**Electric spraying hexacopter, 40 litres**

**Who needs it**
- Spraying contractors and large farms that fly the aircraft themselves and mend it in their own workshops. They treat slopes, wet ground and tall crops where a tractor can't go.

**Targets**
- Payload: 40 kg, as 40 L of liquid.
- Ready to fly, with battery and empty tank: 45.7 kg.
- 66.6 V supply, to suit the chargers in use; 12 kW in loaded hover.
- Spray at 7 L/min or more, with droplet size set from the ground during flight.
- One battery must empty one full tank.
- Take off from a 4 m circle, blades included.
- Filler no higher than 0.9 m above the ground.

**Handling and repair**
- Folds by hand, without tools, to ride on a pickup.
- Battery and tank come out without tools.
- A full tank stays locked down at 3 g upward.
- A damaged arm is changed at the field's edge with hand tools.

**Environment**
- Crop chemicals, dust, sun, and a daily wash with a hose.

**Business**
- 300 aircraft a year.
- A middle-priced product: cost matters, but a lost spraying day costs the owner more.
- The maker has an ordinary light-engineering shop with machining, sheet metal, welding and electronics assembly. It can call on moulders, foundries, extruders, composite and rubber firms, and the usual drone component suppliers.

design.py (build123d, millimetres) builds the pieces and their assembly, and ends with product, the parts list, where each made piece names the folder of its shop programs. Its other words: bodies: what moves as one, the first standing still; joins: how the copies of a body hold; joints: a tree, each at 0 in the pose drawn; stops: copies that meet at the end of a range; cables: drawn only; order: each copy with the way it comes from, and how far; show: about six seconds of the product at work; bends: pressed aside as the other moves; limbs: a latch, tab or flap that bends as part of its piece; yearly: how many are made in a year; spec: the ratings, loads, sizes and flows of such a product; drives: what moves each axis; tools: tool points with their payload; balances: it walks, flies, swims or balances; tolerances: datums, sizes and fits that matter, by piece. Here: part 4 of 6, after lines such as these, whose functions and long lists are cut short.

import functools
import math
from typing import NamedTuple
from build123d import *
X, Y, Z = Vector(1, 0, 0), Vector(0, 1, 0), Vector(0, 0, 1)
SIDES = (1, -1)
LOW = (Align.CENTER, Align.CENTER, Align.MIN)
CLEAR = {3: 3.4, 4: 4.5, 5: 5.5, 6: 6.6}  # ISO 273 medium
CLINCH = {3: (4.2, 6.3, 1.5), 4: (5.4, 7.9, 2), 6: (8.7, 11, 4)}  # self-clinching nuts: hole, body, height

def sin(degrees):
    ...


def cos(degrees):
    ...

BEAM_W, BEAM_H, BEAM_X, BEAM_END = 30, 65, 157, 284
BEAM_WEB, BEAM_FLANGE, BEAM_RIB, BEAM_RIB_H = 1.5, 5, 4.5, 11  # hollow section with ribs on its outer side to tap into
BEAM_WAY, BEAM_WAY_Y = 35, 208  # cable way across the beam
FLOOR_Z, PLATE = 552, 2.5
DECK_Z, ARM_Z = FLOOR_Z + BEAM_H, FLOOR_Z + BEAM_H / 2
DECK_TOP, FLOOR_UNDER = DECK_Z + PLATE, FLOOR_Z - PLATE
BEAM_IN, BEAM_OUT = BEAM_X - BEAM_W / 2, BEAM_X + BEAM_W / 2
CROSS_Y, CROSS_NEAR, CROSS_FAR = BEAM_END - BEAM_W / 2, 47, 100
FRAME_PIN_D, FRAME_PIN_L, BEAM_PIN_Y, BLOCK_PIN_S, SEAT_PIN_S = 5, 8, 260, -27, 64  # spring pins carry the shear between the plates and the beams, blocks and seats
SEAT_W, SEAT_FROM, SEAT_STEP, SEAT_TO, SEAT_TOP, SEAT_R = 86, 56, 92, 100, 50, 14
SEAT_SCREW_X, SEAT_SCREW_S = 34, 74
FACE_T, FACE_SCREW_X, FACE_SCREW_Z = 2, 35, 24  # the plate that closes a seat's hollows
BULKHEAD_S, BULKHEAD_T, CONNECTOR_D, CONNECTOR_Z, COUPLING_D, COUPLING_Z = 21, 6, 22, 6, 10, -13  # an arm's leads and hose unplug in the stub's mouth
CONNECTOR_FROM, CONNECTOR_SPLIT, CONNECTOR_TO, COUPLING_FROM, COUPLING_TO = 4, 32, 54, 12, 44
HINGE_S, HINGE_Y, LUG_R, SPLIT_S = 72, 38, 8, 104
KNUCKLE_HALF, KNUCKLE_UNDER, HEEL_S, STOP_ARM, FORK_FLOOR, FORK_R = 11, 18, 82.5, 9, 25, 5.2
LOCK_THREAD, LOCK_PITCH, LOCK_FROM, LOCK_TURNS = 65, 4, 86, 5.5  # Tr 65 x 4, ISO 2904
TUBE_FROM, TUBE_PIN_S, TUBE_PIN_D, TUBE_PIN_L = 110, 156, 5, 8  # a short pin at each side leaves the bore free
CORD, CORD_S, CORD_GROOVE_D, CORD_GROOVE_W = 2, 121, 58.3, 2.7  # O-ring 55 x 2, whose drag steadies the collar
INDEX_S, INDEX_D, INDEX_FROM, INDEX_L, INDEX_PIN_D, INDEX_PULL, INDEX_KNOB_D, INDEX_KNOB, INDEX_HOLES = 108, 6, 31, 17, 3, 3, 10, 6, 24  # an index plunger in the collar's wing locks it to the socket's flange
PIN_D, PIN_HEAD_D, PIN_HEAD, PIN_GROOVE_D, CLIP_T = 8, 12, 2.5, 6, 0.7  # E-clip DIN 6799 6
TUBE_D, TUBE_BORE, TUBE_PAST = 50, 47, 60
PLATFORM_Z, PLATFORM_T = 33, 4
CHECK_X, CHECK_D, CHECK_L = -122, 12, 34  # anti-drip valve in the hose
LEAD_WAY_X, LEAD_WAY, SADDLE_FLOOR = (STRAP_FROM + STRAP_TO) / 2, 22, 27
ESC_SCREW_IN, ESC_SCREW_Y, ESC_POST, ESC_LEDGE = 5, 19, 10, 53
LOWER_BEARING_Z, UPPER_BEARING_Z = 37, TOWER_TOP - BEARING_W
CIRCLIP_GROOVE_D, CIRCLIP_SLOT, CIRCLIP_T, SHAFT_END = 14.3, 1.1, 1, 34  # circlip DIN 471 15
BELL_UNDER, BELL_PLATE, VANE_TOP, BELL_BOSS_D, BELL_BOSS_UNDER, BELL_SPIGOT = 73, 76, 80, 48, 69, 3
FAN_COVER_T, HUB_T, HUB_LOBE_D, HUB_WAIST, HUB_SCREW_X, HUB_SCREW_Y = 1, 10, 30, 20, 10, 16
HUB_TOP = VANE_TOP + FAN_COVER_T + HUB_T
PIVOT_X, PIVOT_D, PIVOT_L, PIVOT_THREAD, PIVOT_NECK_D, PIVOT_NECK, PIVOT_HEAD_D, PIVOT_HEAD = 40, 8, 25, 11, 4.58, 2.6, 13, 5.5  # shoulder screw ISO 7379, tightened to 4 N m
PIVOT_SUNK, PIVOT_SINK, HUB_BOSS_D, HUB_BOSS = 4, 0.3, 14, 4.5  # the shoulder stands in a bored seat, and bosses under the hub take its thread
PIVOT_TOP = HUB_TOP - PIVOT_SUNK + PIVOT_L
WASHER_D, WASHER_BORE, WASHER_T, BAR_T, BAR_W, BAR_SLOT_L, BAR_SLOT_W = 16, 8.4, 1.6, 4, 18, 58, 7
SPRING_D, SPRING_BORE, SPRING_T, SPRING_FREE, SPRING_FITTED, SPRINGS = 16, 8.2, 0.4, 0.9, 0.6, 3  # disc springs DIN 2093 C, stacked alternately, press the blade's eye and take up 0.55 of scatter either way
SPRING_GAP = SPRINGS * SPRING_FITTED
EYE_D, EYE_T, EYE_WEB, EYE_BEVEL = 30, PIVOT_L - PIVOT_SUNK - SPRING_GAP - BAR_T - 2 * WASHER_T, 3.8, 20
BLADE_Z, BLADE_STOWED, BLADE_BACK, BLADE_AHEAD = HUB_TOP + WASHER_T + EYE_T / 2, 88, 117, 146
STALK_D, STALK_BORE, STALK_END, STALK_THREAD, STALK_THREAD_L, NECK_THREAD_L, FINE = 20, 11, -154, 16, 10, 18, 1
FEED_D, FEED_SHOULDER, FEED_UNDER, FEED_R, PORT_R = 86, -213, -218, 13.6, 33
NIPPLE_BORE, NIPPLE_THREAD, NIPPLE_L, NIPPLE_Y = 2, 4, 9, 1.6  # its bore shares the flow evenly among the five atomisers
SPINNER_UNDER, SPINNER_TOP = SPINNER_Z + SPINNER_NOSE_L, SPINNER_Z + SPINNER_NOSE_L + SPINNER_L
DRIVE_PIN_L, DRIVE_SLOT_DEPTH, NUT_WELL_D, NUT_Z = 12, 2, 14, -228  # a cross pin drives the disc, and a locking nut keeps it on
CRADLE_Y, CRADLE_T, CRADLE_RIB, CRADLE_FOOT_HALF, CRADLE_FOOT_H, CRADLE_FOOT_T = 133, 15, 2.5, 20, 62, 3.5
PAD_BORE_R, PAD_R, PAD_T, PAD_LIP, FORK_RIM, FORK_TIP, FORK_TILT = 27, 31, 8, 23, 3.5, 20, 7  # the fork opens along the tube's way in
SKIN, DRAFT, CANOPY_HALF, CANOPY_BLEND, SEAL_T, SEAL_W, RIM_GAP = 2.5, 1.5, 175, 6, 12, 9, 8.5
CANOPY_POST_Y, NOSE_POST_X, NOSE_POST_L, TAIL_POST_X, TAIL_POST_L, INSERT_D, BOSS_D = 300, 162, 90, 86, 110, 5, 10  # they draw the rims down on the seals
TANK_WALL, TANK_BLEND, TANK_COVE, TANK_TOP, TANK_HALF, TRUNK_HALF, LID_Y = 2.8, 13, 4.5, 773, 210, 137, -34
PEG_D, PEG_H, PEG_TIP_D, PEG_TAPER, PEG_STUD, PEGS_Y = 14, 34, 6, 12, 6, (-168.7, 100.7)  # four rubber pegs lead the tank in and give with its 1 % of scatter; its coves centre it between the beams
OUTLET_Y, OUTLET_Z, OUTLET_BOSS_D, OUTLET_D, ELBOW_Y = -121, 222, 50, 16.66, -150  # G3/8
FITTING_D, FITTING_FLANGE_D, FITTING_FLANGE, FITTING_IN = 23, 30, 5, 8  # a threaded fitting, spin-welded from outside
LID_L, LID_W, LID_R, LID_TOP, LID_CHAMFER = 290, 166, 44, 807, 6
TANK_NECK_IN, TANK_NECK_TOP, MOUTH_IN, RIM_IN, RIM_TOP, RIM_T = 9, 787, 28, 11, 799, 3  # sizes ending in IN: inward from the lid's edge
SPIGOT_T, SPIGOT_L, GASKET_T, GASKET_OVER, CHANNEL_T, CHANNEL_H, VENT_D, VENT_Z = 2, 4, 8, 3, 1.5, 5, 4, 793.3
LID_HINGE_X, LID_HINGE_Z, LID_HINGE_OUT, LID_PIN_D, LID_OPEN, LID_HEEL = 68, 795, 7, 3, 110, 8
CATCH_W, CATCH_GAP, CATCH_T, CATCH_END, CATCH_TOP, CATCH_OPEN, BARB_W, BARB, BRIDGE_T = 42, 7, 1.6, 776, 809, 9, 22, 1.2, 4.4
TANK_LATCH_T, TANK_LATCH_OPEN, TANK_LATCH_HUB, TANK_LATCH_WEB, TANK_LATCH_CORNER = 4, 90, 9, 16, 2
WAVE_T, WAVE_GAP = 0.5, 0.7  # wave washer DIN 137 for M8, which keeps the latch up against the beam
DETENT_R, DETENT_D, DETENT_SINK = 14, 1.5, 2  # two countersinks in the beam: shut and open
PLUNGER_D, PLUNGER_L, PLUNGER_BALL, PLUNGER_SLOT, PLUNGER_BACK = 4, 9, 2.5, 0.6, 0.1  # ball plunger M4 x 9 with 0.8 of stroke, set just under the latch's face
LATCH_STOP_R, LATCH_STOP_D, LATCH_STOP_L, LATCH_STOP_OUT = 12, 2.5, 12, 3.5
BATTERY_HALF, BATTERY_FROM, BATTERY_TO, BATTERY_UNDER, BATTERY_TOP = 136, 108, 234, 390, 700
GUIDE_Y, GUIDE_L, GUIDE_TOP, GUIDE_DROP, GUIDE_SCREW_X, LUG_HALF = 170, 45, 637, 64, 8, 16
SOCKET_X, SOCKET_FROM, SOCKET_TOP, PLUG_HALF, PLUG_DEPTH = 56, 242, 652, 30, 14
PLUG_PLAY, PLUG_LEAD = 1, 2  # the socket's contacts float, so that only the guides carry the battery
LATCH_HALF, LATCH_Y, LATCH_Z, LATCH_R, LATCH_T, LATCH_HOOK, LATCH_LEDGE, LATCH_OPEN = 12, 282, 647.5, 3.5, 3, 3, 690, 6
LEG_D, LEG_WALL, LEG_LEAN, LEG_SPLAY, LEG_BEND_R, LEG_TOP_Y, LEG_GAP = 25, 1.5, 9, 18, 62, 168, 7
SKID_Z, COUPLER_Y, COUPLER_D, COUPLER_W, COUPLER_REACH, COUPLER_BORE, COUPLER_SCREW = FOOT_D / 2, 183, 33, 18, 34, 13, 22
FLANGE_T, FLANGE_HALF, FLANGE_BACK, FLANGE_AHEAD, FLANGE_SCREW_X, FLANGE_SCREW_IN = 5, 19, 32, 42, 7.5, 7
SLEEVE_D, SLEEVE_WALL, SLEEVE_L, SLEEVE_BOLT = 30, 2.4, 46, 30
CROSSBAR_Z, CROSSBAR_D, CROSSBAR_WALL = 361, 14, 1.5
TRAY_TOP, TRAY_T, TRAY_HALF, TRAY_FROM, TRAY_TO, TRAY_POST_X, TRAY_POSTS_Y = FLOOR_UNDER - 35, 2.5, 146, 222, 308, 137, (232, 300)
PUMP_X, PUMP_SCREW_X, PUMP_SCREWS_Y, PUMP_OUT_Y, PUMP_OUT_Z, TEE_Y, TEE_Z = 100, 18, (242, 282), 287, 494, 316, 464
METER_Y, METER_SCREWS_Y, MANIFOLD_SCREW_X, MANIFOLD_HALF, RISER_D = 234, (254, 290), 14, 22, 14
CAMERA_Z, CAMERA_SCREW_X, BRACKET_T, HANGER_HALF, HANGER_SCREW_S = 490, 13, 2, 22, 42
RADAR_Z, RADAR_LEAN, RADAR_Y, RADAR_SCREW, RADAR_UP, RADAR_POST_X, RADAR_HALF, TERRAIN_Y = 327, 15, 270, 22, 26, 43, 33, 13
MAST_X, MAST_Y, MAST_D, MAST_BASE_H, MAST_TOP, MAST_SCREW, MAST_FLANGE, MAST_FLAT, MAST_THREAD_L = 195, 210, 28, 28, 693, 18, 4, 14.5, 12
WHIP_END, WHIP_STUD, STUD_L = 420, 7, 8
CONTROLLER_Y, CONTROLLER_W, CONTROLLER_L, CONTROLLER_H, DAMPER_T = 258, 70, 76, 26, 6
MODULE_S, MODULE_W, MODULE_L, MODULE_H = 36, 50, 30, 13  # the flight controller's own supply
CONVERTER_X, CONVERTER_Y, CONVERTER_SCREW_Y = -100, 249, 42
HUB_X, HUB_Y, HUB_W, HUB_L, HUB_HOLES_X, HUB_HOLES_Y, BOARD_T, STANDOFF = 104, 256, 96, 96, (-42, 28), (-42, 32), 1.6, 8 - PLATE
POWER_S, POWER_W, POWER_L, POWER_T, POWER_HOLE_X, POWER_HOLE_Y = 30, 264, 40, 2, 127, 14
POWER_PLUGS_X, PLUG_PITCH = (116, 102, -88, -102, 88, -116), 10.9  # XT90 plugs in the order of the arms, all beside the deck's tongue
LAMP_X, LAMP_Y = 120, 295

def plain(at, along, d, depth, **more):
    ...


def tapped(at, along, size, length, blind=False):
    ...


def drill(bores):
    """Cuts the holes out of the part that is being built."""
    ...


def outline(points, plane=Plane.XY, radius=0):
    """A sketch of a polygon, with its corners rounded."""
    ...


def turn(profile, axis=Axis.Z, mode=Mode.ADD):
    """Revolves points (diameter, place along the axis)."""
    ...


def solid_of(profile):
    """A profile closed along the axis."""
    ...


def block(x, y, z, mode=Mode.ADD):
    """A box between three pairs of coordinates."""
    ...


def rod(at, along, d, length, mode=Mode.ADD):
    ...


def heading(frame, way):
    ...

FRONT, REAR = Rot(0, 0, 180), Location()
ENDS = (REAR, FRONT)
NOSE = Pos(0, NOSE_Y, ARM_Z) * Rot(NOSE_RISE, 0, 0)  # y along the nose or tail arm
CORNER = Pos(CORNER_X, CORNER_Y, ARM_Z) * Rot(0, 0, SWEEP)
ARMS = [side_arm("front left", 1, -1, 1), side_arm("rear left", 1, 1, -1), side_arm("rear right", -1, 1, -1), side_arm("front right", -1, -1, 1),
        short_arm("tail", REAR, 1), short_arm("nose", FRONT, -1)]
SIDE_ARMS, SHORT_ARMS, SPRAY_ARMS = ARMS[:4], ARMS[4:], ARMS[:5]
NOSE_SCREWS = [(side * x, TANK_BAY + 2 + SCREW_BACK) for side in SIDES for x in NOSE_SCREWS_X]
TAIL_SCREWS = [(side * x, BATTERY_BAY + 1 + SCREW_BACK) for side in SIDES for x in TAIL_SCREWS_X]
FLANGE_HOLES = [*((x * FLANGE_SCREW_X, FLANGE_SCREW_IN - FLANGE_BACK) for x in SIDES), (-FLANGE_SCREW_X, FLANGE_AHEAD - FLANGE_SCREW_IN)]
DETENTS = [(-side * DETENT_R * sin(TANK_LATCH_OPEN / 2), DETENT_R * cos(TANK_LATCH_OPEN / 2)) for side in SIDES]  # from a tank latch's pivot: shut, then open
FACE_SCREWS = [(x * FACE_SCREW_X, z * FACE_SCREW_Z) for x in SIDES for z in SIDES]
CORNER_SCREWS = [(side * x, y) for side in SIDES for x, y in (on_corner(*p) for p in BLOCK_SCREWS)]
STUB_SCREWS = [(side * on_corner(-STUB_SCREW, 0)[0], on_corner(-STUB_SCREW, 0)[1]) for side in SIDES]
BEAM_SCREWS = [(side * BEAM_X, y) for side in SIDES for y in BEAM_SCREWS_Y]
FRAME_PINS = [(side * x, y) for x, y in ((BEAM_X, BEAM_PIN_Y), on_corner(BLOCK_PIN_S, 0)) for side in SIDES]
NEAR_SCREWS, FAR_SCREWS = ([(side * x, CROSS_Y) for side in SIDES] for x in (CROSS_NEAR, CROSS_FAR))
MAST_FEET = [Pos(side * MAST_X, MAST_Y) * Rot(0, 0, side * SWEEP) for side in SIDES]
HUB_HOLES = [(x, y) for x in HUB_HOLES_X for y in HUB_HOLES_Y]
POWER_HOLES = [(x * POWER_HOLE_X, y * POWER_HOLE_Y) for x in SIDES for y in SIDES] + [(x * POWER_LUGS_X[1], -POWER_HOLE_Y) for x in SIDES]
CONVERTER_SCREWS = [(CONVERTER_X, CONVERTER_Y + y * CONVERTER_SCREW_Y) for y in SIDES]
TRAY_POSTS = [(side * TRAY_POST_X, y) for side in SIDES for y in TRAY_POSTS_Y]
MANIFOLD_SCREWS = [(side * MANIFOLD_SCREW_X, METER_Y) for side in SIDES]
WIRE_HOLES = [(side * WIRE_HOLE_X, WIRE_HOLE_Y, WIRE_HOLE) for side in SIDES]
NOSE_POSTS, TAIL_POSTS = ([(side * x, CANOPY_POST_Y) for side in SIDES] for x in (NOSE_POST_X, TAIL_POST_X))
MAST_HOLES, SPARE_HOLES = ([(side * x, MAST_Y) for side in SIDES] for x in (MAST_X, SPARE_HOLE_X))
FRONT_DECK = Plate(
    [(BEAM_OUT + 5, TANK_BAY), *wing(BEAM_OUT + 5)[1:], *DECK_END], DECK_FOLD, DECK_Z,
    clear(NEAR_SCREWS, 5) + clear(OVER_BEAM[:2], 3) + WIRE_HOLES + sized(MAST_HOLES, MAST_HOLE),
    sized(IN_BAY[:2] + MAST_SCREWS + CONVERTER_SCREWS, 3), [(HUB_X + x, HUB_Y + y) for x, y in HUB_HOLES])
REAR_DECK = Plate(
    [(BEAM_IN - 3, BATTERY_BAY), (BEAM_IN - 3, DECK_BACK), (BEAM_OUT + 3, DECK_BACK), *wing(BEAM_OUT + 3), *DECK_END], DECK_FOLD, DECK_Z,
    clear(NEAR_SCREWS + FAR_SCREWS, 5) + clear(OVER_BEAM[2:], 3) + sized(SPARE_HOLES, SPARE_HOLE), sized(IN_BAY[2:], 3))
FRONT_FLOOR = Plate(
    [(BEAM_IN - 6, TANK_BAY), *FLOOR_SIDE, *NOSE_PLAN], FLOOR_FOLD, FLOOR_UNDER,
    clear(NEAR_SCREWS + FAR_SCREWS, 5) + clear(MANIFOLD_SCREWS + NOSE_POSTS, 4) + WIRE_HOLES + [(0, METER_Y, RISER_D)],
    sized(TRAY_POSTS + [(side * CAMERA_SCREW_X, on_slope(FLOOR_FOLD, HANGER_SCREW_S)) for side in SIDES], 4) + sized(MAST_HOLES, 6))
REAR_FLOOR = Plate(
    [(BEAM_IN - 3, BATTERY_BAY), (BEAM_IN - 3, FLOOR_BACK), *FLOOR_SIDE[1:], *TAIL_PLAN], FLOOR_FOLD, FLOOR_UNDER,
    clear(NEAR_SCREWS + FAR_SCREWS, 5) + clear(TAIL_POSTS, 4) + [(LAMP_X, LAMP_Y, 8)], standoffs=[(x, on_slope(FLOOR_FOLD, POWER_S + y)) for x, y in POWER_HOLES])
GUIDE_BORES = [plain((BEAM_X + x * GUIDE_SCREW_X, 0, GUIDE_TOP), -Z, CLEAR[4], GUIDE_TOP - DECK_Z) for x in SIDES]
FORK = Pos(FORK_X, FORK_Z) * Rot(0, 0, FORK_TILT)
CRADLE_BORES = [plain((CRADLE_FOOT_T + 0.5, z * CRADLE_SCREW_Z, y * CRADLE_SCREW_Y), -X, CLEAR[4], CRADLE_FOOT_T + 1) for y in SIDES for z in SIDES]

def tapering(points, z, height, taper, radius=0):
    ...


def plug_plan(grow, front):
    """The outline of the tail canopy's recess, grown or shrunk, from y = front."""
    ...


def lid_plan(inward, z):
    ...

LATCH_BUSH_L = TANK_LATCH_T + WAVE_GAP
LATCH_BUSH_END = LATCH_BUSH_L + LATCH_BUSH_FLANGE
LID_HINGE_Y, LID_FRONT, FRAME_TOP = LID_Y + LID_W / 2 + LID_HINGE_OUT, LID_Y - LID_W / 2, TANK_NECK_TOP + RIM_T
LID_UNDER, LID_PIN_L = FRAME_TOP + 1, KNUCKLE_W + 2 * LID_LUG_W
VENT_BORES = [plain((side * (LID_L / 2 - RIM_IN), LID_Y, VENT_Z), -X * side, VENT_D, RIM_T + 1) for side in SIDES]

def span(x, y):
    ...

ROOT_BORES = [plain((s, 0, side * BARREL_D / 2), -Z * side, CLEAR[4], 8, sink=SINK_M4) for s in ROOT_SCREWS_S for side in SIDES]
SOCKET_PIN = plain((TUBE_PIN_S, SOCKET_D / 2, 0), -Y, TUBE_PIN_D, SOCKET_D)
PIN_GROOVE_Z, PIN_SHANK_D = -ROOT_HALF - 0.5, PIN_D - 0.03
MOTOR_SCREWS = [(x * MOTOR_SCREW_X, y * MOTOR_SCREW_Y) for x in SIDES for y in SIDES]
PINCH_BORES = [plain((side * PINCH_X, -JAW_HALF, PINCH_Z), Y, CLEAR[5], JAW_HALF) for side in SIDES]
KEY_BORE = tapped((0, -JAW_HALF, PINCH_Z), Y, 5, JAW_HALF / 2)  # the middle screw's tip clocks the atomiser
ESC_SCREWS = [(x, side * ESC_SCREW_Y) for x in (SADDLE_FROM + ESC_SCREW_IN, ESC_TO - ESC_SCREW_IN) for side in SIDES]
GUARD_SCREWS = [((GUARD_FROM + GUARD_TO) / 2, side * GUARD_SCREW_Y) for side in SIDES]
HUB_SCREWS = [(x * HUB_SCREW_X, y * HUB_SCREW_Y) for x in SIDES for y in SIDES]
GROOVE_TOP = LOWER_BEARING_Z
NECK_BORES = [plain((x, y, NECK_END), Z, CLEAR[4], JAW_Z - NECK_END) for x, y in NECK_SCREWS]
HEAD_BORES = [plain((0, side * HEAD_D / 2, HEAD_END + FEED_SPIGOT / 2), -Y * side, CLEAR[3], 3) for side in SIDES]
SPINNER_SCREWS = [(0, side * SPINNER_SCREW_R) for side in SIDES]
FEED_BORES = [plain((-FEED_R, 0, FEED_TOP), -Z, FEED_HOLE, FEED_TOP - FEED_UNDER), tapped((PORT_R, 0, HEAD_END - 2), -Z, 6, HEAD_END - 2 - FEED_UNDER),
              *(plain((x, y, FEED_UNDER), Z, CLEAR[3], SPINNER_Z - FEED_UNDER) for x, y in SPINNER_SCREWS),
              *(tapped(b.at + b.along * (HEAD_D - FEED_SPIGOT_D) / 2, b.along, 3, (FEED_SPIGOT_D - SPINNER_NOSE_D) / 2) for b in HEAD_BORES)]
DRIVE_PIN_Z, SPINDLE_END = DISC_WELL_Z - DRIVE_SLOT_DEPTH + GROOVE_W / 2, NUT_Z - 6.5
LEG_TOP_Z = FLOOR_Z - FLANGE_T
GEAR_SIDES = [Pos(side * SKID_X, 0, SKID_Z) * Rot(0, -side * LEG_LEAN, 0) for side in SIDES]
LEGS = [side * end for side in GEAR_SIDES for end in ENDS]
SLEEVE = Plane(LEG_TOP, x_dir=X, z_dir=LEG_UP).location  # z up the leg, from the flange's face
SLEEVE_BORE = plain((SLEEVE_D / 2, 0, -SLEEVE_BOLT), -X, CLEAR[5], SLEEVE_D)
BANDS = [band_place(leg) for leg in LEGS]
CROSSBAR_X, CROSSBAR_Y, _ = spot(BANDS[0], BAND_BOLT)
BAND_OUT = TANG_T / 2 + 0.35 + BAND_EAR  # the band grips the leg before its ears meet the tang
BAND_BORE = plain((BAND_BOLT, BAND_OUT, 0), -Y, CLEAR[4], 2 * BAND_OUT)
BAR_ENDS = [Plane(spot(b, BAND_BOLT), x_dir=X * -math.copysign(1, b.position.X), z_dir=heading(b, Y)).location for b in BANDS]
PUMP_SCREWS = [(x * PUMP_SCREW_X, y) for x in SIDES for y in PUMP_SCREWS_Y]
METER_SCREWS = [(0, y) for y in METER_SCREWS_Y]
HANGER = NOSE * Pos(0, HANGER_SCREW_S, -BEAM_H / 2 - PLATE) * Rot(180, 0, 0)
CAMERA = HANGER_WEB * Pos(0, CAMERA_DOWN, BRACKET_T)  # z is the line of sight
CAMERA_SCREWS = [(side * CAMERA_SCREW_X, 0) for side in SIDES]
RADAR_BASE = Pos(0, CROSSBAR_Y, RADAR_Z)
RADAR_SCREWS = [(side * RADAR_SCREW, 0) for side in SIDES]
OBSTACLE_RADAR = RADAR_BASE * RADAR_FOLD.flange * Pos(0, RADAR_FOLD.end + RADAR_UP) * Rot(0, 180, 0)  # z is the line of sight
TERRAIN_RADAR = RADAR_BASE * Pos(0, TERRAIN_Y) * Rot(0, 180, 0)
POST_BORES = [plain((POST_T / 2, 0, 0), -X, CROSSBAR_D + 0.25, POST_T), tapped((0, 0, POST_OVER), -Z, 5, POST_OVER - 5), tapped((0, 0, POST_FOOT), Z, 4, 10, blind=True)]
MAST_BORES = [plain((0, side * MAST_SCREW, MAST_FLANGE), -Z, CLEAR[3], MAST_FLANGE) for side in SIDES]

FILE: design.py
SOCKET_FOOT, TERMINAL_Z, PLUG_Y, PLUG_W = 4, DECK_TOP + 20, (SOCKET_FROM + BEAM_END) / 2, BEAM_END - SOCKET_FROM - 16
LATCH_FACE, LATCH_ROOM = BEAM_END + 0.5, BEAM_END + 8.5


def make_battery_socket():
    """Its flange reaches under the canopy's recess, and shelters the terminals."""
    with BuildPart() as part:
        block((-SOCKET_X - 3, SOCKET_X + 3), (SOCKET_FROM, BEAM_END), (DECK_TOP, SOCKET_TOP))
        extrude(outline(plug_plan(5, SOCKET_FROM), Plane.XY.offset(SOCKET_TOP)), 3, dir=-Z)
        block((-LATCH_HALF - 3, LATCH_HALF + 3), (BEAM_END, LATCH_ROOM + 2), (LATCH_Z - LATCH_R - 3, SOCKET_TOP))
        block((-LATCH_HALF - 0.2, LATCH_HALF + 0.2), (LATCH_Y - LATCH_R - 0.2, LATCH_ROOM), (LATCH_Z - LATCH_R - 0.6, SOCKET_TOP), Mode.SUBTRACT)
        with BuildSketch(Plane((0, PLUG_Y, SOCKET_TOP))):
            Rectangle(2 * PLUG_HALF, PLUG_W)
        extrude(amount=-PLUG_DEPTH, mode=Mode.SUBTRACT)
        add(tapering(span((-PLUG_HALF - 1, PLUG_HALF + 1), (PLUG_Y - PLUG_W / 2 - 1, PLUG_Y + PLUG_W / 2 + 1)), SOCKET_TOP, -PLUG_LEAD, 45), mode=Mode.SUBTRACT)
        drill(plain((x, y, DECK_TOP), Z, CLEAR[5], SOCKET_FOOT) for x, y in NEAR_SCREWS)
        drill(plain((x, y, SOCKET_TOP), -Z, 11, SOCKET_TOP - DECK_TOP - SOCKET_FOOT) for x, y in NEAR_SCREWS)
    return part.part


def make_battery_latch():
    """The socket's sprung lever. The battery's head pushes it aside by its ramp; its hook stands over its pivot, so that a pull doesn't open it."""
    back, hook, under = LATCH_FACE + LATCH_T, BEAM_END - LATCH_HOOK, LATCH_LEDGE + 0.3
    side = [(LATCH_Y, LATCH_Z - LATCH_R), (back, LATCH_Z), (back, BATTERY_TOP), (LATCH_FACE + 1, BATTERY_TOP), (hook, under + 2), (hook, under), (LATCH_FACE, under),
            (LATCH_FACE, LATCH_Z + LATCH_R), (LATCH_Y, LATCH_Z + LATCH_R)]
    with BuildPart() as part:
        extrude(outline(side, Plane.YZ), LATCH_HALF, both=True)
        rod((-LATCH_HALF, LATCH_Y, LATCH_Z), X, 2 * LATCH_R, 2 * LATCH_HALF)
    return part.part


def finned_case(width, length, height, fins=0):
    with BuildPart() as part:
        with BuildSketch():
            RectangleRounded(width, length, 5)
        extrude(amount=height)
        for k in range(fins):
            x = (k - (fins - 1) / 2) * 7
            block((x - 2, x + 2), (-length / 2, length / 2), (height - 5, height), Mode.SUBTRACT)
    return part.part


CONVERTER_W, CONVERTER_H, RECEIVER_L, RECEIVER_H = 74, 22, 50, 13


def make_converter():
    with BuildPart() as part:
        add(finned_case(CONVERTER_W, CONVERTER_W, CONVERTER_H, 5))
        block((-8, 8), (-CONVERTER_SCREW_Y - 4, CONVERTER_SCREW_Y + 4), (0, PLATE))
        drill(plain((0, y * CONVERTER_SCREW_Y, 0), Z, CLEAR[3], PLATE) for y in SIDES)
    return part.part


def make_satellite_antenna():
    top = MAST_TOP - DECK_TOP
    with BuildPart() as part:
        turn(solid_of([(STALK_THREAD, MAST_BASE_H - 9), (STALK_THREAD, MAST_BASE_H), (24, MAST_BASE_H), (24, top - 1.5), (21, top)]))
    return part.part


def make_whip_antenna():
    with BuildPart() as part:
        turn(solid_of([(6, WHIP_END - FLOOR_UNDER), (9, -40), (12, -36), (12, 0), (6, 0), (6, WHIP_STUD)]))
    return part.part


CAMERA_DEPTH, LENSES_X = 23, (-34, 0, 34)


def make_camera():
    with BuildPart() as part:
        with BuildSketch():
            SlotOverall(104, 38)
        extrude(amount=CAMERA_DEPTH)
        fillet(part.edges().group_by(Axis.Z)[-1], 3)
        for x in LENSES_X:
            rod((x, 0, CAMERA_DEPTH - 3), Z, 23, 5)
            rod((x, 0, CAMERA_DEPTH), Z, 17, 2, Mode.SUBTRACT)
        drill(tapped((x, y, 0), Z, 4, 8) for x, y in CAMERA_SCREWS)
    return part.part


def radar(width, length):
    with BuildPart() as part:
        add(finned_case(width, length, 14))
        chamfer(part.edges().group_by(Axis.Z)[-1], 1.5)
        drill(tapped((x, y, 0), Z, 4, 8) for x, y in RADAR_SCREWS)
    return part.part


TRAY_UNDER, PUMP_HALF, PUMP_BACK, METER_HALF, METER_BACK, TEE_REACH = TRAY_TOP - TRAY_T, 33, 228, 20, 222, 22
PIPE_D, PUSH_IN = 12, 14
PIPE_L = PUMP_X - PUMP_HALF - 3 - TEE_REACH + 2 * PUSH_IN


def make_pump():
    """A finned motor, and ahead of it the diaphragm head with its ports."""
    with BuildPart() as part:
        block((3 - PUMP_HALF, PUMP_HALF - 3), (PUMP_BACK, PUMP_OUT_Y + 8), (TRAY_UNDER - 46, TRAY_UNDER))
        fillet(part.edges().filter_by(Axis.Y).group_by(Axis.Z)[0], 12)
        for y in range(PUMP_BACK + 8, PUMP_BACK + 44, 12):
            block((-PUMP_HALF, PUMP_HALF), (y, y + 4), (TRAY_UNDER - 36, TRAY_UNDER - 4))
        with Locations((0, TEE_Y - 8, TRAY_UNDER - 34)):
            Cylinder(PUMP_HALF - 1, 44)
        with Locations((0, TEE_Y - 8, TRAY_UNDER - 66)):
            Cone(22, PUMP_HALF - 4, 10, align=LOW)
        rod((0, TEE_Y, TRAY_UNDER - 32), Y, 34, 32)
        for y, z in ((TEE_Y, TEE_Z), (PUMP_OUT_Y, PUMP_OUT_Z)):
            rod((-PUMP_HALF - 3, y, z), X, 17, 2 * PUMP_HALF + 6)
        drill(plain((side * (PUMP_HALF + 3), TEE_Y, TEE_Z), -X * side, PIPE_D, PUSH_IN) for side in SIDES)  # the port that isn't used is blanked
        drill(tapped((x, y, TRAY_UNDER), -Z, 4, 8) for x, y in PUMP_SCREWS)
    return part.part


BOWL_TOP, BOWL_THREAD, BOWL_THREAD_L, BOWL_D, BOWL_H = TEE_Z - 10, 20, 8, 26, 24


def make_hose_tee():
    """The head of the suction strainer."""
    with BuildPart() as part:
        rod((0, TEE_Y, BOWL_TOP), Z, BOWL_D - 2, 2 * (TEE_Z - BOWL_TOP))
        rod((0, TEE_Y, BOWL_TOP), -Z, BOWL_THREAD, BOWL_THREAD_L)
        rod((0, TEE_Y, TEE_Z - 2), -Z, 7, BOWL_H, Mode.SUBTRACT)
        for d, mode in ((17, Mode.ADD), (9, Mode.SUBTRACT)):
            rod((-TEE_REACH, TEE_Y, TEE_Z), X, d, 2 * TEE_REACH, mode)
            rod((0, TEE_Y, TEE_Z), -Y, d - 1, TEE_REACH, mode)
        drill(plain((side * TEE_REACH, TEE_Y, TEE_Z), -X * side, PIPE_D, PUSH_IN) for side in SIDES)
    return part.part


def make_flow_meter():
    with BuildPart() as part:
        block((2 - METER_HALF, METER_HALF - 2), (METER_BACK, PUMP_OUT_Y + 11), (TRAY_UNDER - 30, TRAY_UNDER))
        rod((-METER_HALF, PUMP_OUT_Y, PUMP_OUT_Z), X, 16, 2 * METER_HALF)
        drill(tapped((x, y, TRAY_UNDER), -Z, 4, 8) for x, y in METER_SCREWS)
    return part.part


HOSE_LANE, MANIFOLD_TOP = -8, FLOOR_Z + 46
MANIFOLD_PORTS = [(-1, 222), (-1, 234), (1, 234), (1, 222), (1, 246)]  # side and place of one port for each atomiser


def make_valve_manifold():
    with BuildPart() as part:
        block((4 - MANIFOLD_HALF, MANIFOLD_HALF - 4), (METER_Y - 18, METER_Y + 18), (FLOOR_Z, FLOOR_Z + 28))
        rod((0, METER_Y, FLOOR_Z), Z, 26, MANIFOLD_TOP - FLOOR_Z)
        for side, y in MANIFOLD_PORTS:
            rod((0, y, ARM_Z + HOSE_LANE), X * side, 10, MANIFOLD_HALF)
        drill(tapped((x, y, FLOOR_Z), Z, 4, 8) for x, y in MANIFOLD_SCREWS)
    return part.part


ELBOW_UP, ELBOW_L, ELBOW_SEAT = Vector(0, -sin(20), cos(20)), 26, Vector(0, OUTLET_Y - FITTING_FLANGE, OUTLET_Z)


def make_outlet_elbow():
    corner = Vector(0, ELBOW_Y, OUTLET_Z)
    with BuildPart() as part:
        rod(ELBOW_SEAT, Y, OUTLET_D, FITTING_FLANGE + FITTING_IN)
        rod(ELBOW_SEAT, -Y, 26, 5)
        rod(corner - Y * 9, Y, 19, ELBOW_SEAT.Y - ELBOW_Y + 9)
        rod(corner, ELBOW_UP, 18, ELBOW_L)
        rod(corner - Y * 5, Y, 10, 50, Mode.SUBTRACT)
        rod(corner, ELBOW_UP, 9, ELBOW_L, Mode.SUBTRACT)
    return part.part


def make_outlet_fitting():
    with BuildPart() as part:
        rod(ELBOW_SEAT, Y, FITTING_FLANGE_D, FITTING_FLANGE)
        rod(ELBOW_SEAT, Y, FITTING_D, FITTING_FLANGE + FITTING_IN)
        rod(ELBOW_SEAT, Y, OUTLET_D, FITTING_FLANGE + FITTING_IN, Mode.SUBTRACT)
    return part.part

def make_outlet_strainer():
    """The bowl with the mesh, under the nose, where a hand unscrews it."""
    with BuildPart() as part:
        rod((0, TEE_Y, BOWL_TOP), -Z, BOWL_D, BOWL_H)
        fillet(part.edges().group_by(Axis.Z)[0], 4)
        rod((0, TEE_Y, BOWL_TOP), -Z, BOWL_THREAD, BOWL_H - 3, Mode.SUBTRACT)
    return part.part


def make_fill_screen():
    with BuildPart() as part:
        extrude(lid_plan(MOUTH_IN - 3, FRAME_TOP), 1)
        extrude(lid_plan(MOUTH_IN + 1, FRAME_TOP), -50)
        extrude(lid_plan(MOUTH_IN + 1.8, FRAME_TOP + 1), -50, mode=Mode.SUBTRACT)
        with Locations((0, LID_Y, FRAME_TOP - 50)):
            with GridLocations(24, 24, 8, 4):
                Box(18, 18, 4, mode=Mode.SUBTRACT)
    return part.part


# ---------------------------------------------------------------- The place of every copy
# Every screw in metal is fitted with medium thread-locker, and every bolt has a locking nut
def each(frames, *spots):
    return [frame * at for frame in frames for at in spots]


def up_at(points, z):
    return [Pos(x, y, z) for x, y in points]


def down_at(points, z):
    return [Pos(x, y, z) * Rot(180, 0, 0) for x, y in points]


def over_and_under(frame, points):
    """Screws through the deck and the floor, given from the beams' middle height."""
    return each([frame], *up_at(points, BEAM_H / 2 + PLATE), *down_at(points, -BEAM_H / 2 - PLATE))


def both_ends(places):
    return each(ENDS, *places)


HERE, MIDDLE, LENGTHWISE = Location(), Pos(0, 0, ARM_Z), Rot(0, 0, 90)
FOLDS, PODS, SPRAY_PODS = [a.fold for a in ARMS], [a.pod for a in ARMS], [a.pod for a in SPRAY_ARMS]
HINGES = each(FOLDS, Pos(HINGE_S, HINGE_Y))
PIVOTS = [Rot(0, 0, angle) * Pos(PIVOT_X, 0) for angle in (90, 270)]
CRADLES = [Plane((side * BEAM_OUT, end * CRADLE_Y, ARM_Z), x_dir=X * side, z_dir=-Y * side * end).location for side in SIDES for end in SIDES]
TURNED_OVER = Pos(0, 0, FLANGE_T) * Rot(0, 180, 0)
LEG_FLANGES = [Pos(side * BEAM_X, 0, LEG_TOP_Z) * end * Pos(0, LEG_TOP_Y) * (HERE if side == way else TURNED_OVER) for side in SIDES for end, way in zip(ENDS, SIDES)]
LOOMS = [a.frame if a in SIDE_ARMS else a.fold for a in ARMS]  # the leads lie one above another along z of these
GUIDES = [Pos(0, GUIDE_Y) * end for end in ENDS]
SEALS = [NOSE * Pos(0, 0, -BEAM_H / 2), NOSE * Pos(0, 0, SEAL_T - BEAM_H / 2) * Rot(0, 180, 0)]
POWER_BOARD, HUB_BOARD = NOSE * Pos(0, POWER_S, STANDOFF - BEAM_H / 2), FRONT * Pos(HUB_X, HUB_Y, DECK_TOP + STANDOFF)
MASTS, PUMPS = [FRONT * Pos(0, 0, DECK_TOP) * foot for foot in MAST_FEET], [FRONT * Pos(side * PUMP_X, 0) for side in SIDES]
POSTS = [FRONT * Pos(side * RADAR_POST_X, CROSSBAR_Y, CROSSBAR_Z) for side in SIDES]
CONTROLLER_Z = DECK_TOP + DAMPER_T
SEAT_SCREWS = [(x, SEAT_SCREW_S) for x in (-SEAT_SCREW_X, 0, SEAT_SCREW_X)]

NOSE_STUDS, TAIL_STUDS = each([FRONT], *down_at(NOSE_POSTS, FLOOR_Z + NOSE_POST_L)), down_at(TAIL_POSTS, FLOOR_Z + TAIL_POST_L)
MODULE = FRONT * NOSE * Pos(0, MODULE_S, BEAM_H / 2 + PLATE)
CHECK_Z = (CHECK_D - TUBE_BORE) / 2  # it lies on the tube's floor
PEGS = [(side * BEAM_X, y) for side in SIDES for y in PEGS_Y]
TANK_LATCHES = [Pos(side * BEAM_X, LID_Y, FLOOR_Z - TANK_LATCH_T / 2) * Rot(0, turned, 0) * Pos(0, 0, -TANK_LATCH_T / 2) for side, turned in zip(SIDES, (0, 180))]
LATCH_PIVOTS, LATCH_DETENTS, LATCH_STOPS = ([(side * (BEAM_X + x), LID_Y + y) for side in SIDES] for x, y in ((0, 0), DETENTS[0], (0, -LATCH_STOP_R)))
BALL_UNDER = PLUNGER_BALL / 2 / sin(45) - DETENT_SINK / 2  # the ball's centre under the beam, as it sits in a countersink
BALL_SUNK = PLUNGER_BALL / 2 - BALL_UNDER
BEAM_WAYS = [(BEAM_OUT, BEAM_WAY_Y), (BEAM_OUT, -BEAM_WAY_Y), (BEAM_IN + BEAM_WEB, -BEAM_WAY_Y)]
PLATES = {"Rear floor-1": (REAR, REAR_FLOOR), "Front floor-1": (FRONT, FRONT_FLOOR), "Rear deck-1": (REAR, REAR_DECK), "Front deck-1": (FRONT, FRONT_DECK)}


def clinched(size):
    """Each nut's plate and place: on top of a floor, under a deck."""
    return [(name, end * plate.at(x, y, PLATE) if plate.z < ARM_Z else end * plate.at(x, y) * Rot(180, 0, 0))
            for name, (end, plate) in PLATES.items() for x, y, nut in plate.nuts if nut == size]


PLACES = {
    "Side beam": [Pos(BEAM_X, 0, ARM_Z), FRONT * Pos(BEAM_X, 0, ARM_Z)],
    "Cross beam": both_ends([Pos(0, CROSS_Y, ARM_Z) * LENGTHWISE]),
    "Corner block": [MIDDLE * flip * MIDDLE.inverse() * CORNER for flip in (Rot(180, 0, 0), HERE, Rot(0, 180, 0), FRONT)],
    "Arm seat": both_ends([NOSE]),
    "Side stub": [a.frame for a in SIDE_ARMS],
    "Short stub": [a.frame for a in SHORT_ARMS],
    **{name: [FRONT] for name in ("Front deck", "Front floor", "Nose canopy", "Hose tee", "Outlet strainer", "Flow meter", "Valve manifold")},
    **{name: [HERE] for name in ("Rear deck", "Rear floor", "Tail canopy", "Battery", "Battery socket", "Battery latch", "Tank", "Lid frame", "Lid", "Outlet fitting", "Outlet elbow", "Fill screen")},
    "Beam screw": over_and_under(MIDDLE, BEAM_SCREWS + FAR_SCREWS) + over_and_under(FRONT * MIDDLE, BEAM_SCREWS + NEAR_SCREWS)
    + down_at(NEAR_SCREWS, FLOOR_UNDER) + each([FRONT], *down_at(FAR_SCREWS, FLOOR_UNDER)),
    "Block screw": both_ends(over_and_under(MIDDLE, CORNER_SCREWS + STUB_SCREWS) + over_and_under(NOSE, SEAT_SCREWS)),
    "Frame pin": both_ends(over_and_under(MIDDLE, FRAME_PINS) + over_and_under(NOSE, [(0, SEAT_PIN_S)])),
    "Seat plate": both_ends([NOSE * Pos(0, SEAT_TO + FACE_T) * Rot(90, 0, 0)]),
    "Seat screw": both_ends([NOSE * Pos(x, SEAT_TO + FACE_T, z) * Rot(-90, 0, 0) for x, z in FACE_SCREWS]),
    **{f"Clinch nut M{size}": [at for _, at in clinched(size)] for size in CLINCH},
    "Beam grommet": [Plane((side * x, y, ARM_Z), z_dir=X * side).location for side in SIDES for x, y in BEAM_WAYS],
    "Deck grommet": each([FRONT], *(Pos(x, y, z) for z in (DECK_TOP, FLOOR_Z) for x, y, _ in WIRE_HOLES)),
    "Mast grommet": MASTS,
    "Blanking grommet": up_at(SPARE_HOLES, DECK_TOP),
    "Battery guide": GUIDES,
    "Tank peg": up_at(PEGS, DECK_Z),
    "Tank latch": TANK_LATCHES,
    "Latch bush": down_at(LATCH_PIVOTS, FLOOR_Z),
    "Latch washer": down_at(LATCH_PIVOTS, FLOOR_Z - LATCH_BUSH_L + WAVE_T),
    "Latch screw": down_at(LATCH_PIVOTS, FLOOR_Z - LATCH_BUSH_END),
    "Latch stop pin": up_at(LATCH_STOPS, FLOOR_Z - LATCH_STOP_OUT),
    "Latch plunger": down_at(LATCH_DETENTS, FLOOR_Z - PLUNGER_BACK),
    "Latch ball": down_at(LATCH_DETENTS, FLOOR_Z - BALL_UNDER),
    "Guide screw": each(GUIDES, *(b.seat() for b in GUIDE_BORES)),
    "Cradle": CRADLES,
    "Cradle pad": each(CRADLES, FORK * Pos(0, 0, -PAD_T / 2)),
    "Cradle screw": each(CRADLES, *(b.seat(-0.3) for b in CRADLE_BORES)),
    "Nose seal": each([FRONT], *SEALS),
    "Tail seal": SEALS,
    "Socket seal": [Pos(0, 0, SOCKET_TOP)],
    "Canopy screw": up_at(TAIL_SCREWS, DECK_TOP + PLATE) + each([FRONT], *up_at(NOSE_SCREWS, DECK_TOP + PLATE)),
    "Nose post": NOSE_STUDS,
    "Tail post": TAIL_STUDS,
    "Canopy insert": NOSE_STUDS + TAIL_STUDS,
    "Floor screw": each([FRONT], *down_at(NOSE_POSTS, FLOOR_UNDER)) + down_at(TAIL_POSTS, FLOOR_UNDER),
    "Lid gasket": [Pos(0, 0, LID_TOP - SKIN - GASKET_T)],
    "Lid pin": [Pos(side * LID_HINGE_X - LID_PIN_L / 2, LID_HINGE_Y, LID_HINGE_Z) * Rot(0, 90, 0) for side in SIDES],
    "Tank vent": [b.seat() for b in VENT_BORES],
    # landing gear
    "Leg": LEGS,
    "Foot": LEGS,
    "Skid": GEAR_SIDES,
    "Skid coupler": each(LEGS, Pos(0, COUPLER_Y) * LENGTHWISE),
    "Skid screw": each(LEGS, *(Pos(0, COUPLER_Y + end * COUPLER_SCREW, LEG_D / 2) for end in SIDES)),
    "Left sleeve": each(LEGS[::3], SLEEVE),
    "Right sleeve": each(LEGS[1:3], SLEEVE),
    "Leg flange": LEG_FLANGES,
    "Flange screw": down_at([(side * (BEAM_X + x), end * (LEG_TOP_Y + y)) for side in SIDES for end in SIDES for x, y in FLANGE_HOLES], LEG_TOP_Z),
    "Leg bolt": each(LEGS, SLEEVE * SLEEVE_BORE.seat()),
    "Leg nut": each(LEGS, SLEEVE * SLEEVE_BORE.seat(-SLEEVE_D) * Rot(180, 0, 0)),
    "Leg band": BANDS,
    "Band bolt": each(BANDS, BAND_BORE.seat()),
    "Band nut": each(BANDS, BAND_BORE.seat(-2 * BAND_OUT) * Rot(180, 0, 0)),
    "Bar end": BAR_ENDS,
    "Crossbar": both_ends([Pos(0, CROSSBAR_Y, CROSSBAR_Z)]),
    # electrics and spray gear
    "Socket screw": up_at(NEAR_SCREWS, DECK_TOP + SOCKET_FOOT),
    "Power board": [POWER_BOARD],
    **{name: [POWER_BOARD * Pos(x, 0, POWER_T) for x in POWER_PLUGS_X] for name in ("Motor socket", "Motor plug")},
    "Power module": [MODULE],
    "Hub board": [HUB_BOARD],
    "Board standoff": [end * plate.at(*p) for end, plate in PLATES.values() for p in plate.standoffs],
    "Board screw": each([POWER_BOARD], *up_at(POWER_HOLES, POWER_T)) + each([HUB_BOARD], *up_at(HUB_HOLES, BOARD_T)),
    "Converter": [FRONT * Pos(CONVERTER_X, CONVERTER_Y, DECK_TOP)],
    "Converter screw": each([FRONT], *up_at(CONVERTER_SCREWS, DECK_TOP + PLATE)),
    "Damper pad": [FRONT * Pos(0, CONTROLLER_Y, DECK_TOP)],
    "Flight controller": [FRONT * Pos(0, CONTROLLER_Y, CONTROLLER_Z)],
    "Receiver": [FRONT * Pos(0, CONTROLLER_Y, CONTROLLER_Z + CONTROLLER_H)],
    "Mast base": MASTS,
    "Mast screw": each(MASTS, *(b.seat() for b in MAST_BORES)),
    "Satellite antenna": MASTS,
    "Whip antenna": each(MASTS, Pos(0, 0, FLOOR_UNDER - DECK_TOP)),
    "Status lamp": down_at([(LAMP_X, LAMP_Y)], FLOOR_UNDER),
    "Camera hanger": [FRONT * HANGER],
    "Hanger screw": each([FRONT * HANGER], *up_at(CAMERA_SCREWS, BRACKET_T)),
    "Camera": [FRONT * CAMERA],
    "Camera lens": each([FRONT * CAMERA], *(Pos(x, 0, CAMERA_DEPTH) for x in LENSES_X)),
    "Camera screw": each([FRONT * CAMERA], *down_at(CAMERA_SCREWS, -BRACKET_T)),
    "Radar bracket": [FRONT * RADAR_BASE],
    "Obstacle radar": [FRONT * OBSTACLE_RADAR],
    "Terrain radar": [FRONT * TERRAIN_RADAR],
    "Radar screw": each([FRONT * OBSTACLE_RADAR, FRONT * TERRAIN_RADAR], *down_at(RADAR_SCREWS, -BRACKET_T)),
    "Radar post": POSTS,
    "Post screw": each(POSTS, POST_BORES[2].seat(BRACKET_T)),
    "Post set screw": each(POSTS, Pos(0, 0, CROSSBAR_D / 2 + 6)),
    "Pump tray": [FRONT * Pos(0, 0, TRAY_UNDER)],
    "Tray post": each([FRONT], *down_at(TRAY_POSTS, FLOOR_UNDER)),
    "Tray screw": each([FRONT], *down_at(TRAY_POSTS, TRAY_UNDER)),
    "Pump": PUMPS,
    "Suction pipe": [FRONT * Plane((side * (TEE_REACH - PUSH_IN), TEE_Y, TEE_Z), z_dir=X * side).location for side in SIDES],
    "Pump screw": each(PUMPS, *up_at(PUMP_SCREWS, TRAY_TOP)) + each([FRONT], *up_at(METER_SCREWS, TRAY_TOP)),
    "Manifold screw": each([FRONT], *down_at(MANIFOLD_SCREWS, FLOOR_UNDER)),
    # arms, in the order of ARMS
    **{name: FOLDS for name in ("Fold root", "Fold socket", "Lock collar")},
    "Collar ring": each(FOLDS, Pos(CORD_S, 0) * Rot(0, 90, 0)),
    **{name: each(FOLDS, Plane((INDEX_S, INDEX_FROM, 0), z_dir=Y).location) for name in ("Collar plunger", "Collar pin")},
    "Root screw": each(FOLDS, *(b.seat() for b in ROOT_BORES)),
    "Hinge pin": HINGES,
    "Hinge clip": each(HINGES, Pos(0, 0, PIN_GROOVE_Z - CLIP_T)),
    "Hinge bush": each(HINGES, Pos(0, 0, KNUCKLE_HALF), *down_at([(0, 0)], -KNUCKLE_HALF)),
    "Tube pin": each(FOLDS, SOCKET_PIN.seat(), SOCKET_PIN.from_behind().seat()),
    "Bulkhead": each(LOOMS, Plane.YZ.offset(BULKHEAD_S).location),
    **{name: each(LOOMS, Pos(0, 0, CONNECTOR_Z)) for name in ("Arm socket", "Arm plug")},
    **{name: each(looms, Pos(COUPLING_FROM, 0, COUPLING_Z) * Rot(0, 90, 0)) for name, looms in (("Hose coupling", LOOMS[:5]), ("Coupling blank", LOOMS[5:]))},
    "Socket bush": each(FOLDS, Pos(TUBE_FROM, 0) * Rot(0, 90, 0)),
    "Lead bush": each(PODS, Pos(LEAD_WAY_X, 0, SADDLE_FLOOR)),
    "Long tube": [a.frame for a in SIDE_ARMS],
    "Short tube": [a.frame for a in SHORT_ARMS],
    **{name: PODS for name in ("Pod clamp", "Saddle", "Controller cover", "Speed controller", "Phase plug", "Lead guard", "End cap", "Arm lamp", "Motor base", "Stator", "Magnet ring", "Motor shaft")},
    "Bell": each(PODS, LENGTHWISE),
    "Pinch screw": each(PODS, *(b.seat() for b in PINCH_BORES)),
    "Key screw": each(PODS, KEY_BORE.seat()),
    "Cover screw": each(PODS, *up_at(ESC_SCREWS, ESC_LEDGE)),
    "Guard screw": each(PODS, *up_at(GUARD_SCREWS, PLATFORM_Z + PLATE)),
    "Motor screw": each(PODS, *down_at(MOTOR_SCREWS, PLATFORM_Z - PLATFORM_T)),
    **{name: each(PODS, Pos(0, 0, LOWER_BEARING_Z), Pos(0, 0, UPPER_BEARING_Z)) for name in ("Bearing outer ring", "Bearing inner ring")},
    "Circlip": each(PODS, Pos(0, 0, GROOVE_TOP - CIRCLIP_T)),
    "Fan cover": each(PODS, Pos(0, 0, VANE_TOP) * LENGTHWISE),
    "Blade hub": each(PODS, Pos(0, 0, HUB_TOP - HUB_T) * LENGTHWISE),
    "Hub screw": each(each(PODS, LENGTHWISE), *up_at(HUB_SCREWS, HUB_TOP)),
    "Blade CCW": each(each([a.pod for a in ARMS if a.spin > 0], *PIVOTS), Pos(0, 0, BLADE_Z)),
    "Blade CW": each(each([a.pod for a in ARMS if a.spin < 0], *PIVOTS), Pos(0, 0, BLADE_Z)),
    "Blade washer": each(each(PODS, *PIVOTS), Pos(0, 0, HUB_TOP), Pos(0, 0, BLADE_Z + EYE_T / 2)),
    "Blade bar": each(PODS, Pos(0, 0, PIVOT_TOP - SPRING_GAP - BAR_T) * LENGTHWISE),
    "Disc spring": each(each(PODS, *PIVOTS), *(Pos(0, 0, PIVOT_TOP - SPRING_GAP + (n + n % 2) * SPRING_FITTED) * Rot(180 * (n % 2), 0, 0) for n in range(SPRINGS))),
    "Pivot screw": each(each(PODS, *PIVOTS), Pos(0, 0, HUB_TOP - PIVOT_SUNK)),
    **{name: SPRAY_PODS for name in ("Atomiser neck", "Atomiser stalk", "Atomiser housing", "Feed cover", "Disc motor", "Disc spindle", "Atomiser disc")},
    "Neck screw": each(SPRAY_PODS, *(b.seat() for b in NECK_BORES)),
    "Disc motor screw": each(SPRAY_PODS, *down_at(SPINNER_SCREWS, FEED_UNDER)),
    "Housing screw": each(SPRAY_PODS, *(b.seat() for b in HEAD_BORES)),
    "Drive pin": each(SPRAY_PODS, Pos(-DRIVE_PIN_L / 2, 0, DRIVE_PIN_Z) * Rot(0, 90, 0)),
    "Disc nut": each(SPRAY_PODS, *down_at([(0, 0)], NUT_Z)),
    "Anti-drip valve": each(SPRAY_PODS, Pos(CHECK_X, 0, CHECK_Z) * Rot(0, 90, 0)),
    "Hose nipple": each(SPRAY_PODS, Pos(0, NIPPLE_Y, SPINNER_TOP)),
    "Rinse plug": each(SPRAY_PODS, FEED_BORES[1].seat()),
}

def copies(name, shape):
    return [at * shape for at in PLACES[name]]


def names(*pieces):
    """The names of all copies of these pieces."""
    return [f"{piece}-{k + 1}" for piece in pieces for k in range(len(PLACES[piece]))]


def share(k, of, *pieces):
    """The copies that belong to number k of so many like assemblies."""
    return [name for piece in pieces for name in names(piece)[k * len(PLACES[piece]) // of:(k + 1) * len(PLACES[piece]) // of]]


def place_of(name):
    piece, _, number = name.rpartition("-")
    return PLACES[piece][int(number) - 1]


def tube_of(k):
    return names("Long tube", "Short tube")[k]


def blades_of(k):
    alike = [j for j, a in enumerate(ARMS) if a.spin == ARMS[k].spin]
    return share(alike.index(k), len(alike), "Blade CCW" if ARMS[k].spin > 0 else "Blade CW")


def on_arm(k, *pieces):
    """Arm k's copies; the nose arm has no atomiser."""
    return [name for piece in pieces for name in share(k, 6 if len(PLACES[piece]) % 6 == 0 else 5, piece)]


# ---------------------------------------------------------------- Bodies, joints and joins
def hinge(name, on, moves, frame, way=Z, **more):
    return {"name": name, "type": "hinge", "on": on, "moves": moves, "at": frame.position, "axis": heading(frame, way), **more}


UNLOCKED = 360 * LOCK_TURNS
PARKED = {"front": 10, "rear": -20, "tail": 0, "nose": 0}  # the rotors' angle, which swings the folded blades clear of tank and frame


def parked(arm):
    """A rotor's angle in its own sense of turning."""
    return PARKED[arm.name.split()[0]] * arm.spin * math.copysign(1, arm.frame.position.X)


def ready_to_fold(arm):
    """The collar undone, and the blades laid together along the arm."""
    return {f"{arm.name} lock": INDEX_PULL, f"{arm.name} collar": UNLOCKED, f"{arm.name} rotor": parked(arm), f"{arm.name} blade 1": BLADE_STOWED, f"{arm.name} blade 2": -BLADE_STOWED}


BODIES = {"frame": [], "lid": ["Lid-1", "Lid gasket-1"], "battery latch": ["Battery latch-1"]}
JOINTS = [hinge("lid", "frame", "lid", Pos(0, LID_HINGE_Y, LID_HINGE_Z), -X, range=[0, LID_OPEN], after={"catch": CATCH_OPEN}, holds_by=["Lid-1", "Lid frame-1"]),
          hinge("battery latch", "frame", "battery latch", Pos(0, LATCH_Y, LATCH_Z), -X, range=[0, LATCH_OPEN], holds_by=["Battery latch-1", "Battery socket-1"])]  # by its own spring
STOPS = [{"joint": "lid", "at": LID_OPEN, "between": ["Lid-1", "Lid frame-1"]}]
DRIVES, BENDS = [], [["Lid gasket-1", "Lid frame-1"]]
PINNED = [part for k, blocks in enumerate(((2, 3), (4, 1)))
          for part in [f"Side beam-{k + 1}", f"Side beam-{2 - k}", *(f"Corner block-{n}" for n in blocks)] * 2 + [f"Arm seat-{k + 1}"] * 2]
JOINS = [
    *([f"Cradle pad-{n}", f"Cradle-{n}", "glue"] for n in range(1, 5)),
    *([seal, "Front floor-1", "glue"] for seal in names("Nose seal")), *([seal, "Rear floor-1", "glue"] for seal in names("Tail seal")),
    *(["Tank-1", beam_, "rests"] for beam_ in names("Side beam")), *(["Battery-1", guide, "rests"] for guide in names("Battery guide")),
    ["Fill screen-1", "Lid frame-1", "rests"], ["Lid gasket-1", "Lid-1", "press"],
    ["Lid frame-1", "Tank-1", "weld"], ["Outlet fitting-1", "Tank-1", "weld"],  # on a hot plate, and by spinning
    *([pin, part, "press"] for pin, part in zip(names("Frame pin"), PINNED)),
    *([socket, "Power board-1", "solder"] for socket in names("Motor socket")), *([plug, socket, "press"] for plug, socket in zip(names("Motor plug"), names("Motor socket"))),
    ["Socket seal-1", "Battery socket-1", "glue"], ["Power module-1", "Front deck-1", "glue"],
    *([pin, "Lid frame-1", "press"] for pin in names("Lid pin", "Tank vent")),
    *([nut, plate, "press"] for size in CLINCH for nut, (plate, _) in zip(names(f"Clinch nut M{size}"), clinched(size))),
    *([stand, plate, "press"] for stand, plate in zip(names("Board standoff"), (name for name, (_, p) in PLATES.items() for _ in p.standoffs))),
    *([insert, canopy_, "press"] for k, canopy_ in enumerate(names("Nose canopy", "Tail canopy")) for insert in share(k, 2, "Canopy insert")),  # pushed in hot
    *([pipe, port, "press"] for pipe, pump in zip(names("Suction pipe"), names("Pump")) for port in (pump, "Hose tee-1")),  # push-in ports grip them with collets
    *([f"Foot-{n}", f"Leg-{n}", "overmould"] for n in range(1, 5)), *([f"Leg band-{n}", f"Leg-{n}", "clamp"] for n in range(1, 5)),
    *([sleeve, flange, "weld"] for sleeve, flange in zip(("Left sleeve-1", "Right sleeve-1", "Right sleeve-2", "Left sleeve-2"), names("Leg flange"))),
    *([end, f"Crossbar-{k % 2 + 1}", "glue"] for k, end in enumerate(names("Bar end"))),
    *([tube, seat, "glue"] for tube, seat in zip(names("Side stub", "Short stub"), names("Corner block", "Arm seat"))),
    ["Damper pad-1", "Front deck-1", "glue"], ["Flight controller-1", "Damper pad-1", "glue"], ["Receiver-1", "Flight controller-1", "glue"], ["Status lamp-1", "Rear floor-1", "glue"]]

# The tank's weight rests on the beams, and two latches lock it down there
TANK_LATCH_JOINTS = ("left tank latch", "right tank latch")
for k, (latch, side) in enumerate(zip(TANK_LATCH_JOINTS, SIDES)):
    one = lambda piece: f"{piece}-{k + 1}"
    ball = f"{latch} ball"
    BODIES[latch], BODIES[ball] = [one("Tank latch"), one("Latch plunger")], [one("Latch ball")]
    JOINTS += [
        # The countersink cams the ball back against its spring as the handle starts to turn
        hinge(latch, "frame", latch, place_of(one("Latch bush")), Z * side, range=[0, TANK_LATCH_OPEN], after={ball: BALL_SUNK}, holds_by=[one("Latch ball"), one("Side beam")]),
        {**hinge(ball, latch, ball, place_of(one("Latch ball")), range=[0, BALL_SUNK + PLUNGER_BACK], holds_by=[one("Latch ball"), one("Latch plunger")]), "type": "slide"}]
    STOPS += [{"joint": latch, "at": angle, "between": [one("Tank latch"), one("Latch stop pin")]} for angle in (0, TANK_LATCH_OPEN)]
    JOINS.append([one("Latch stop pin"), one("Side beam"), "press"])
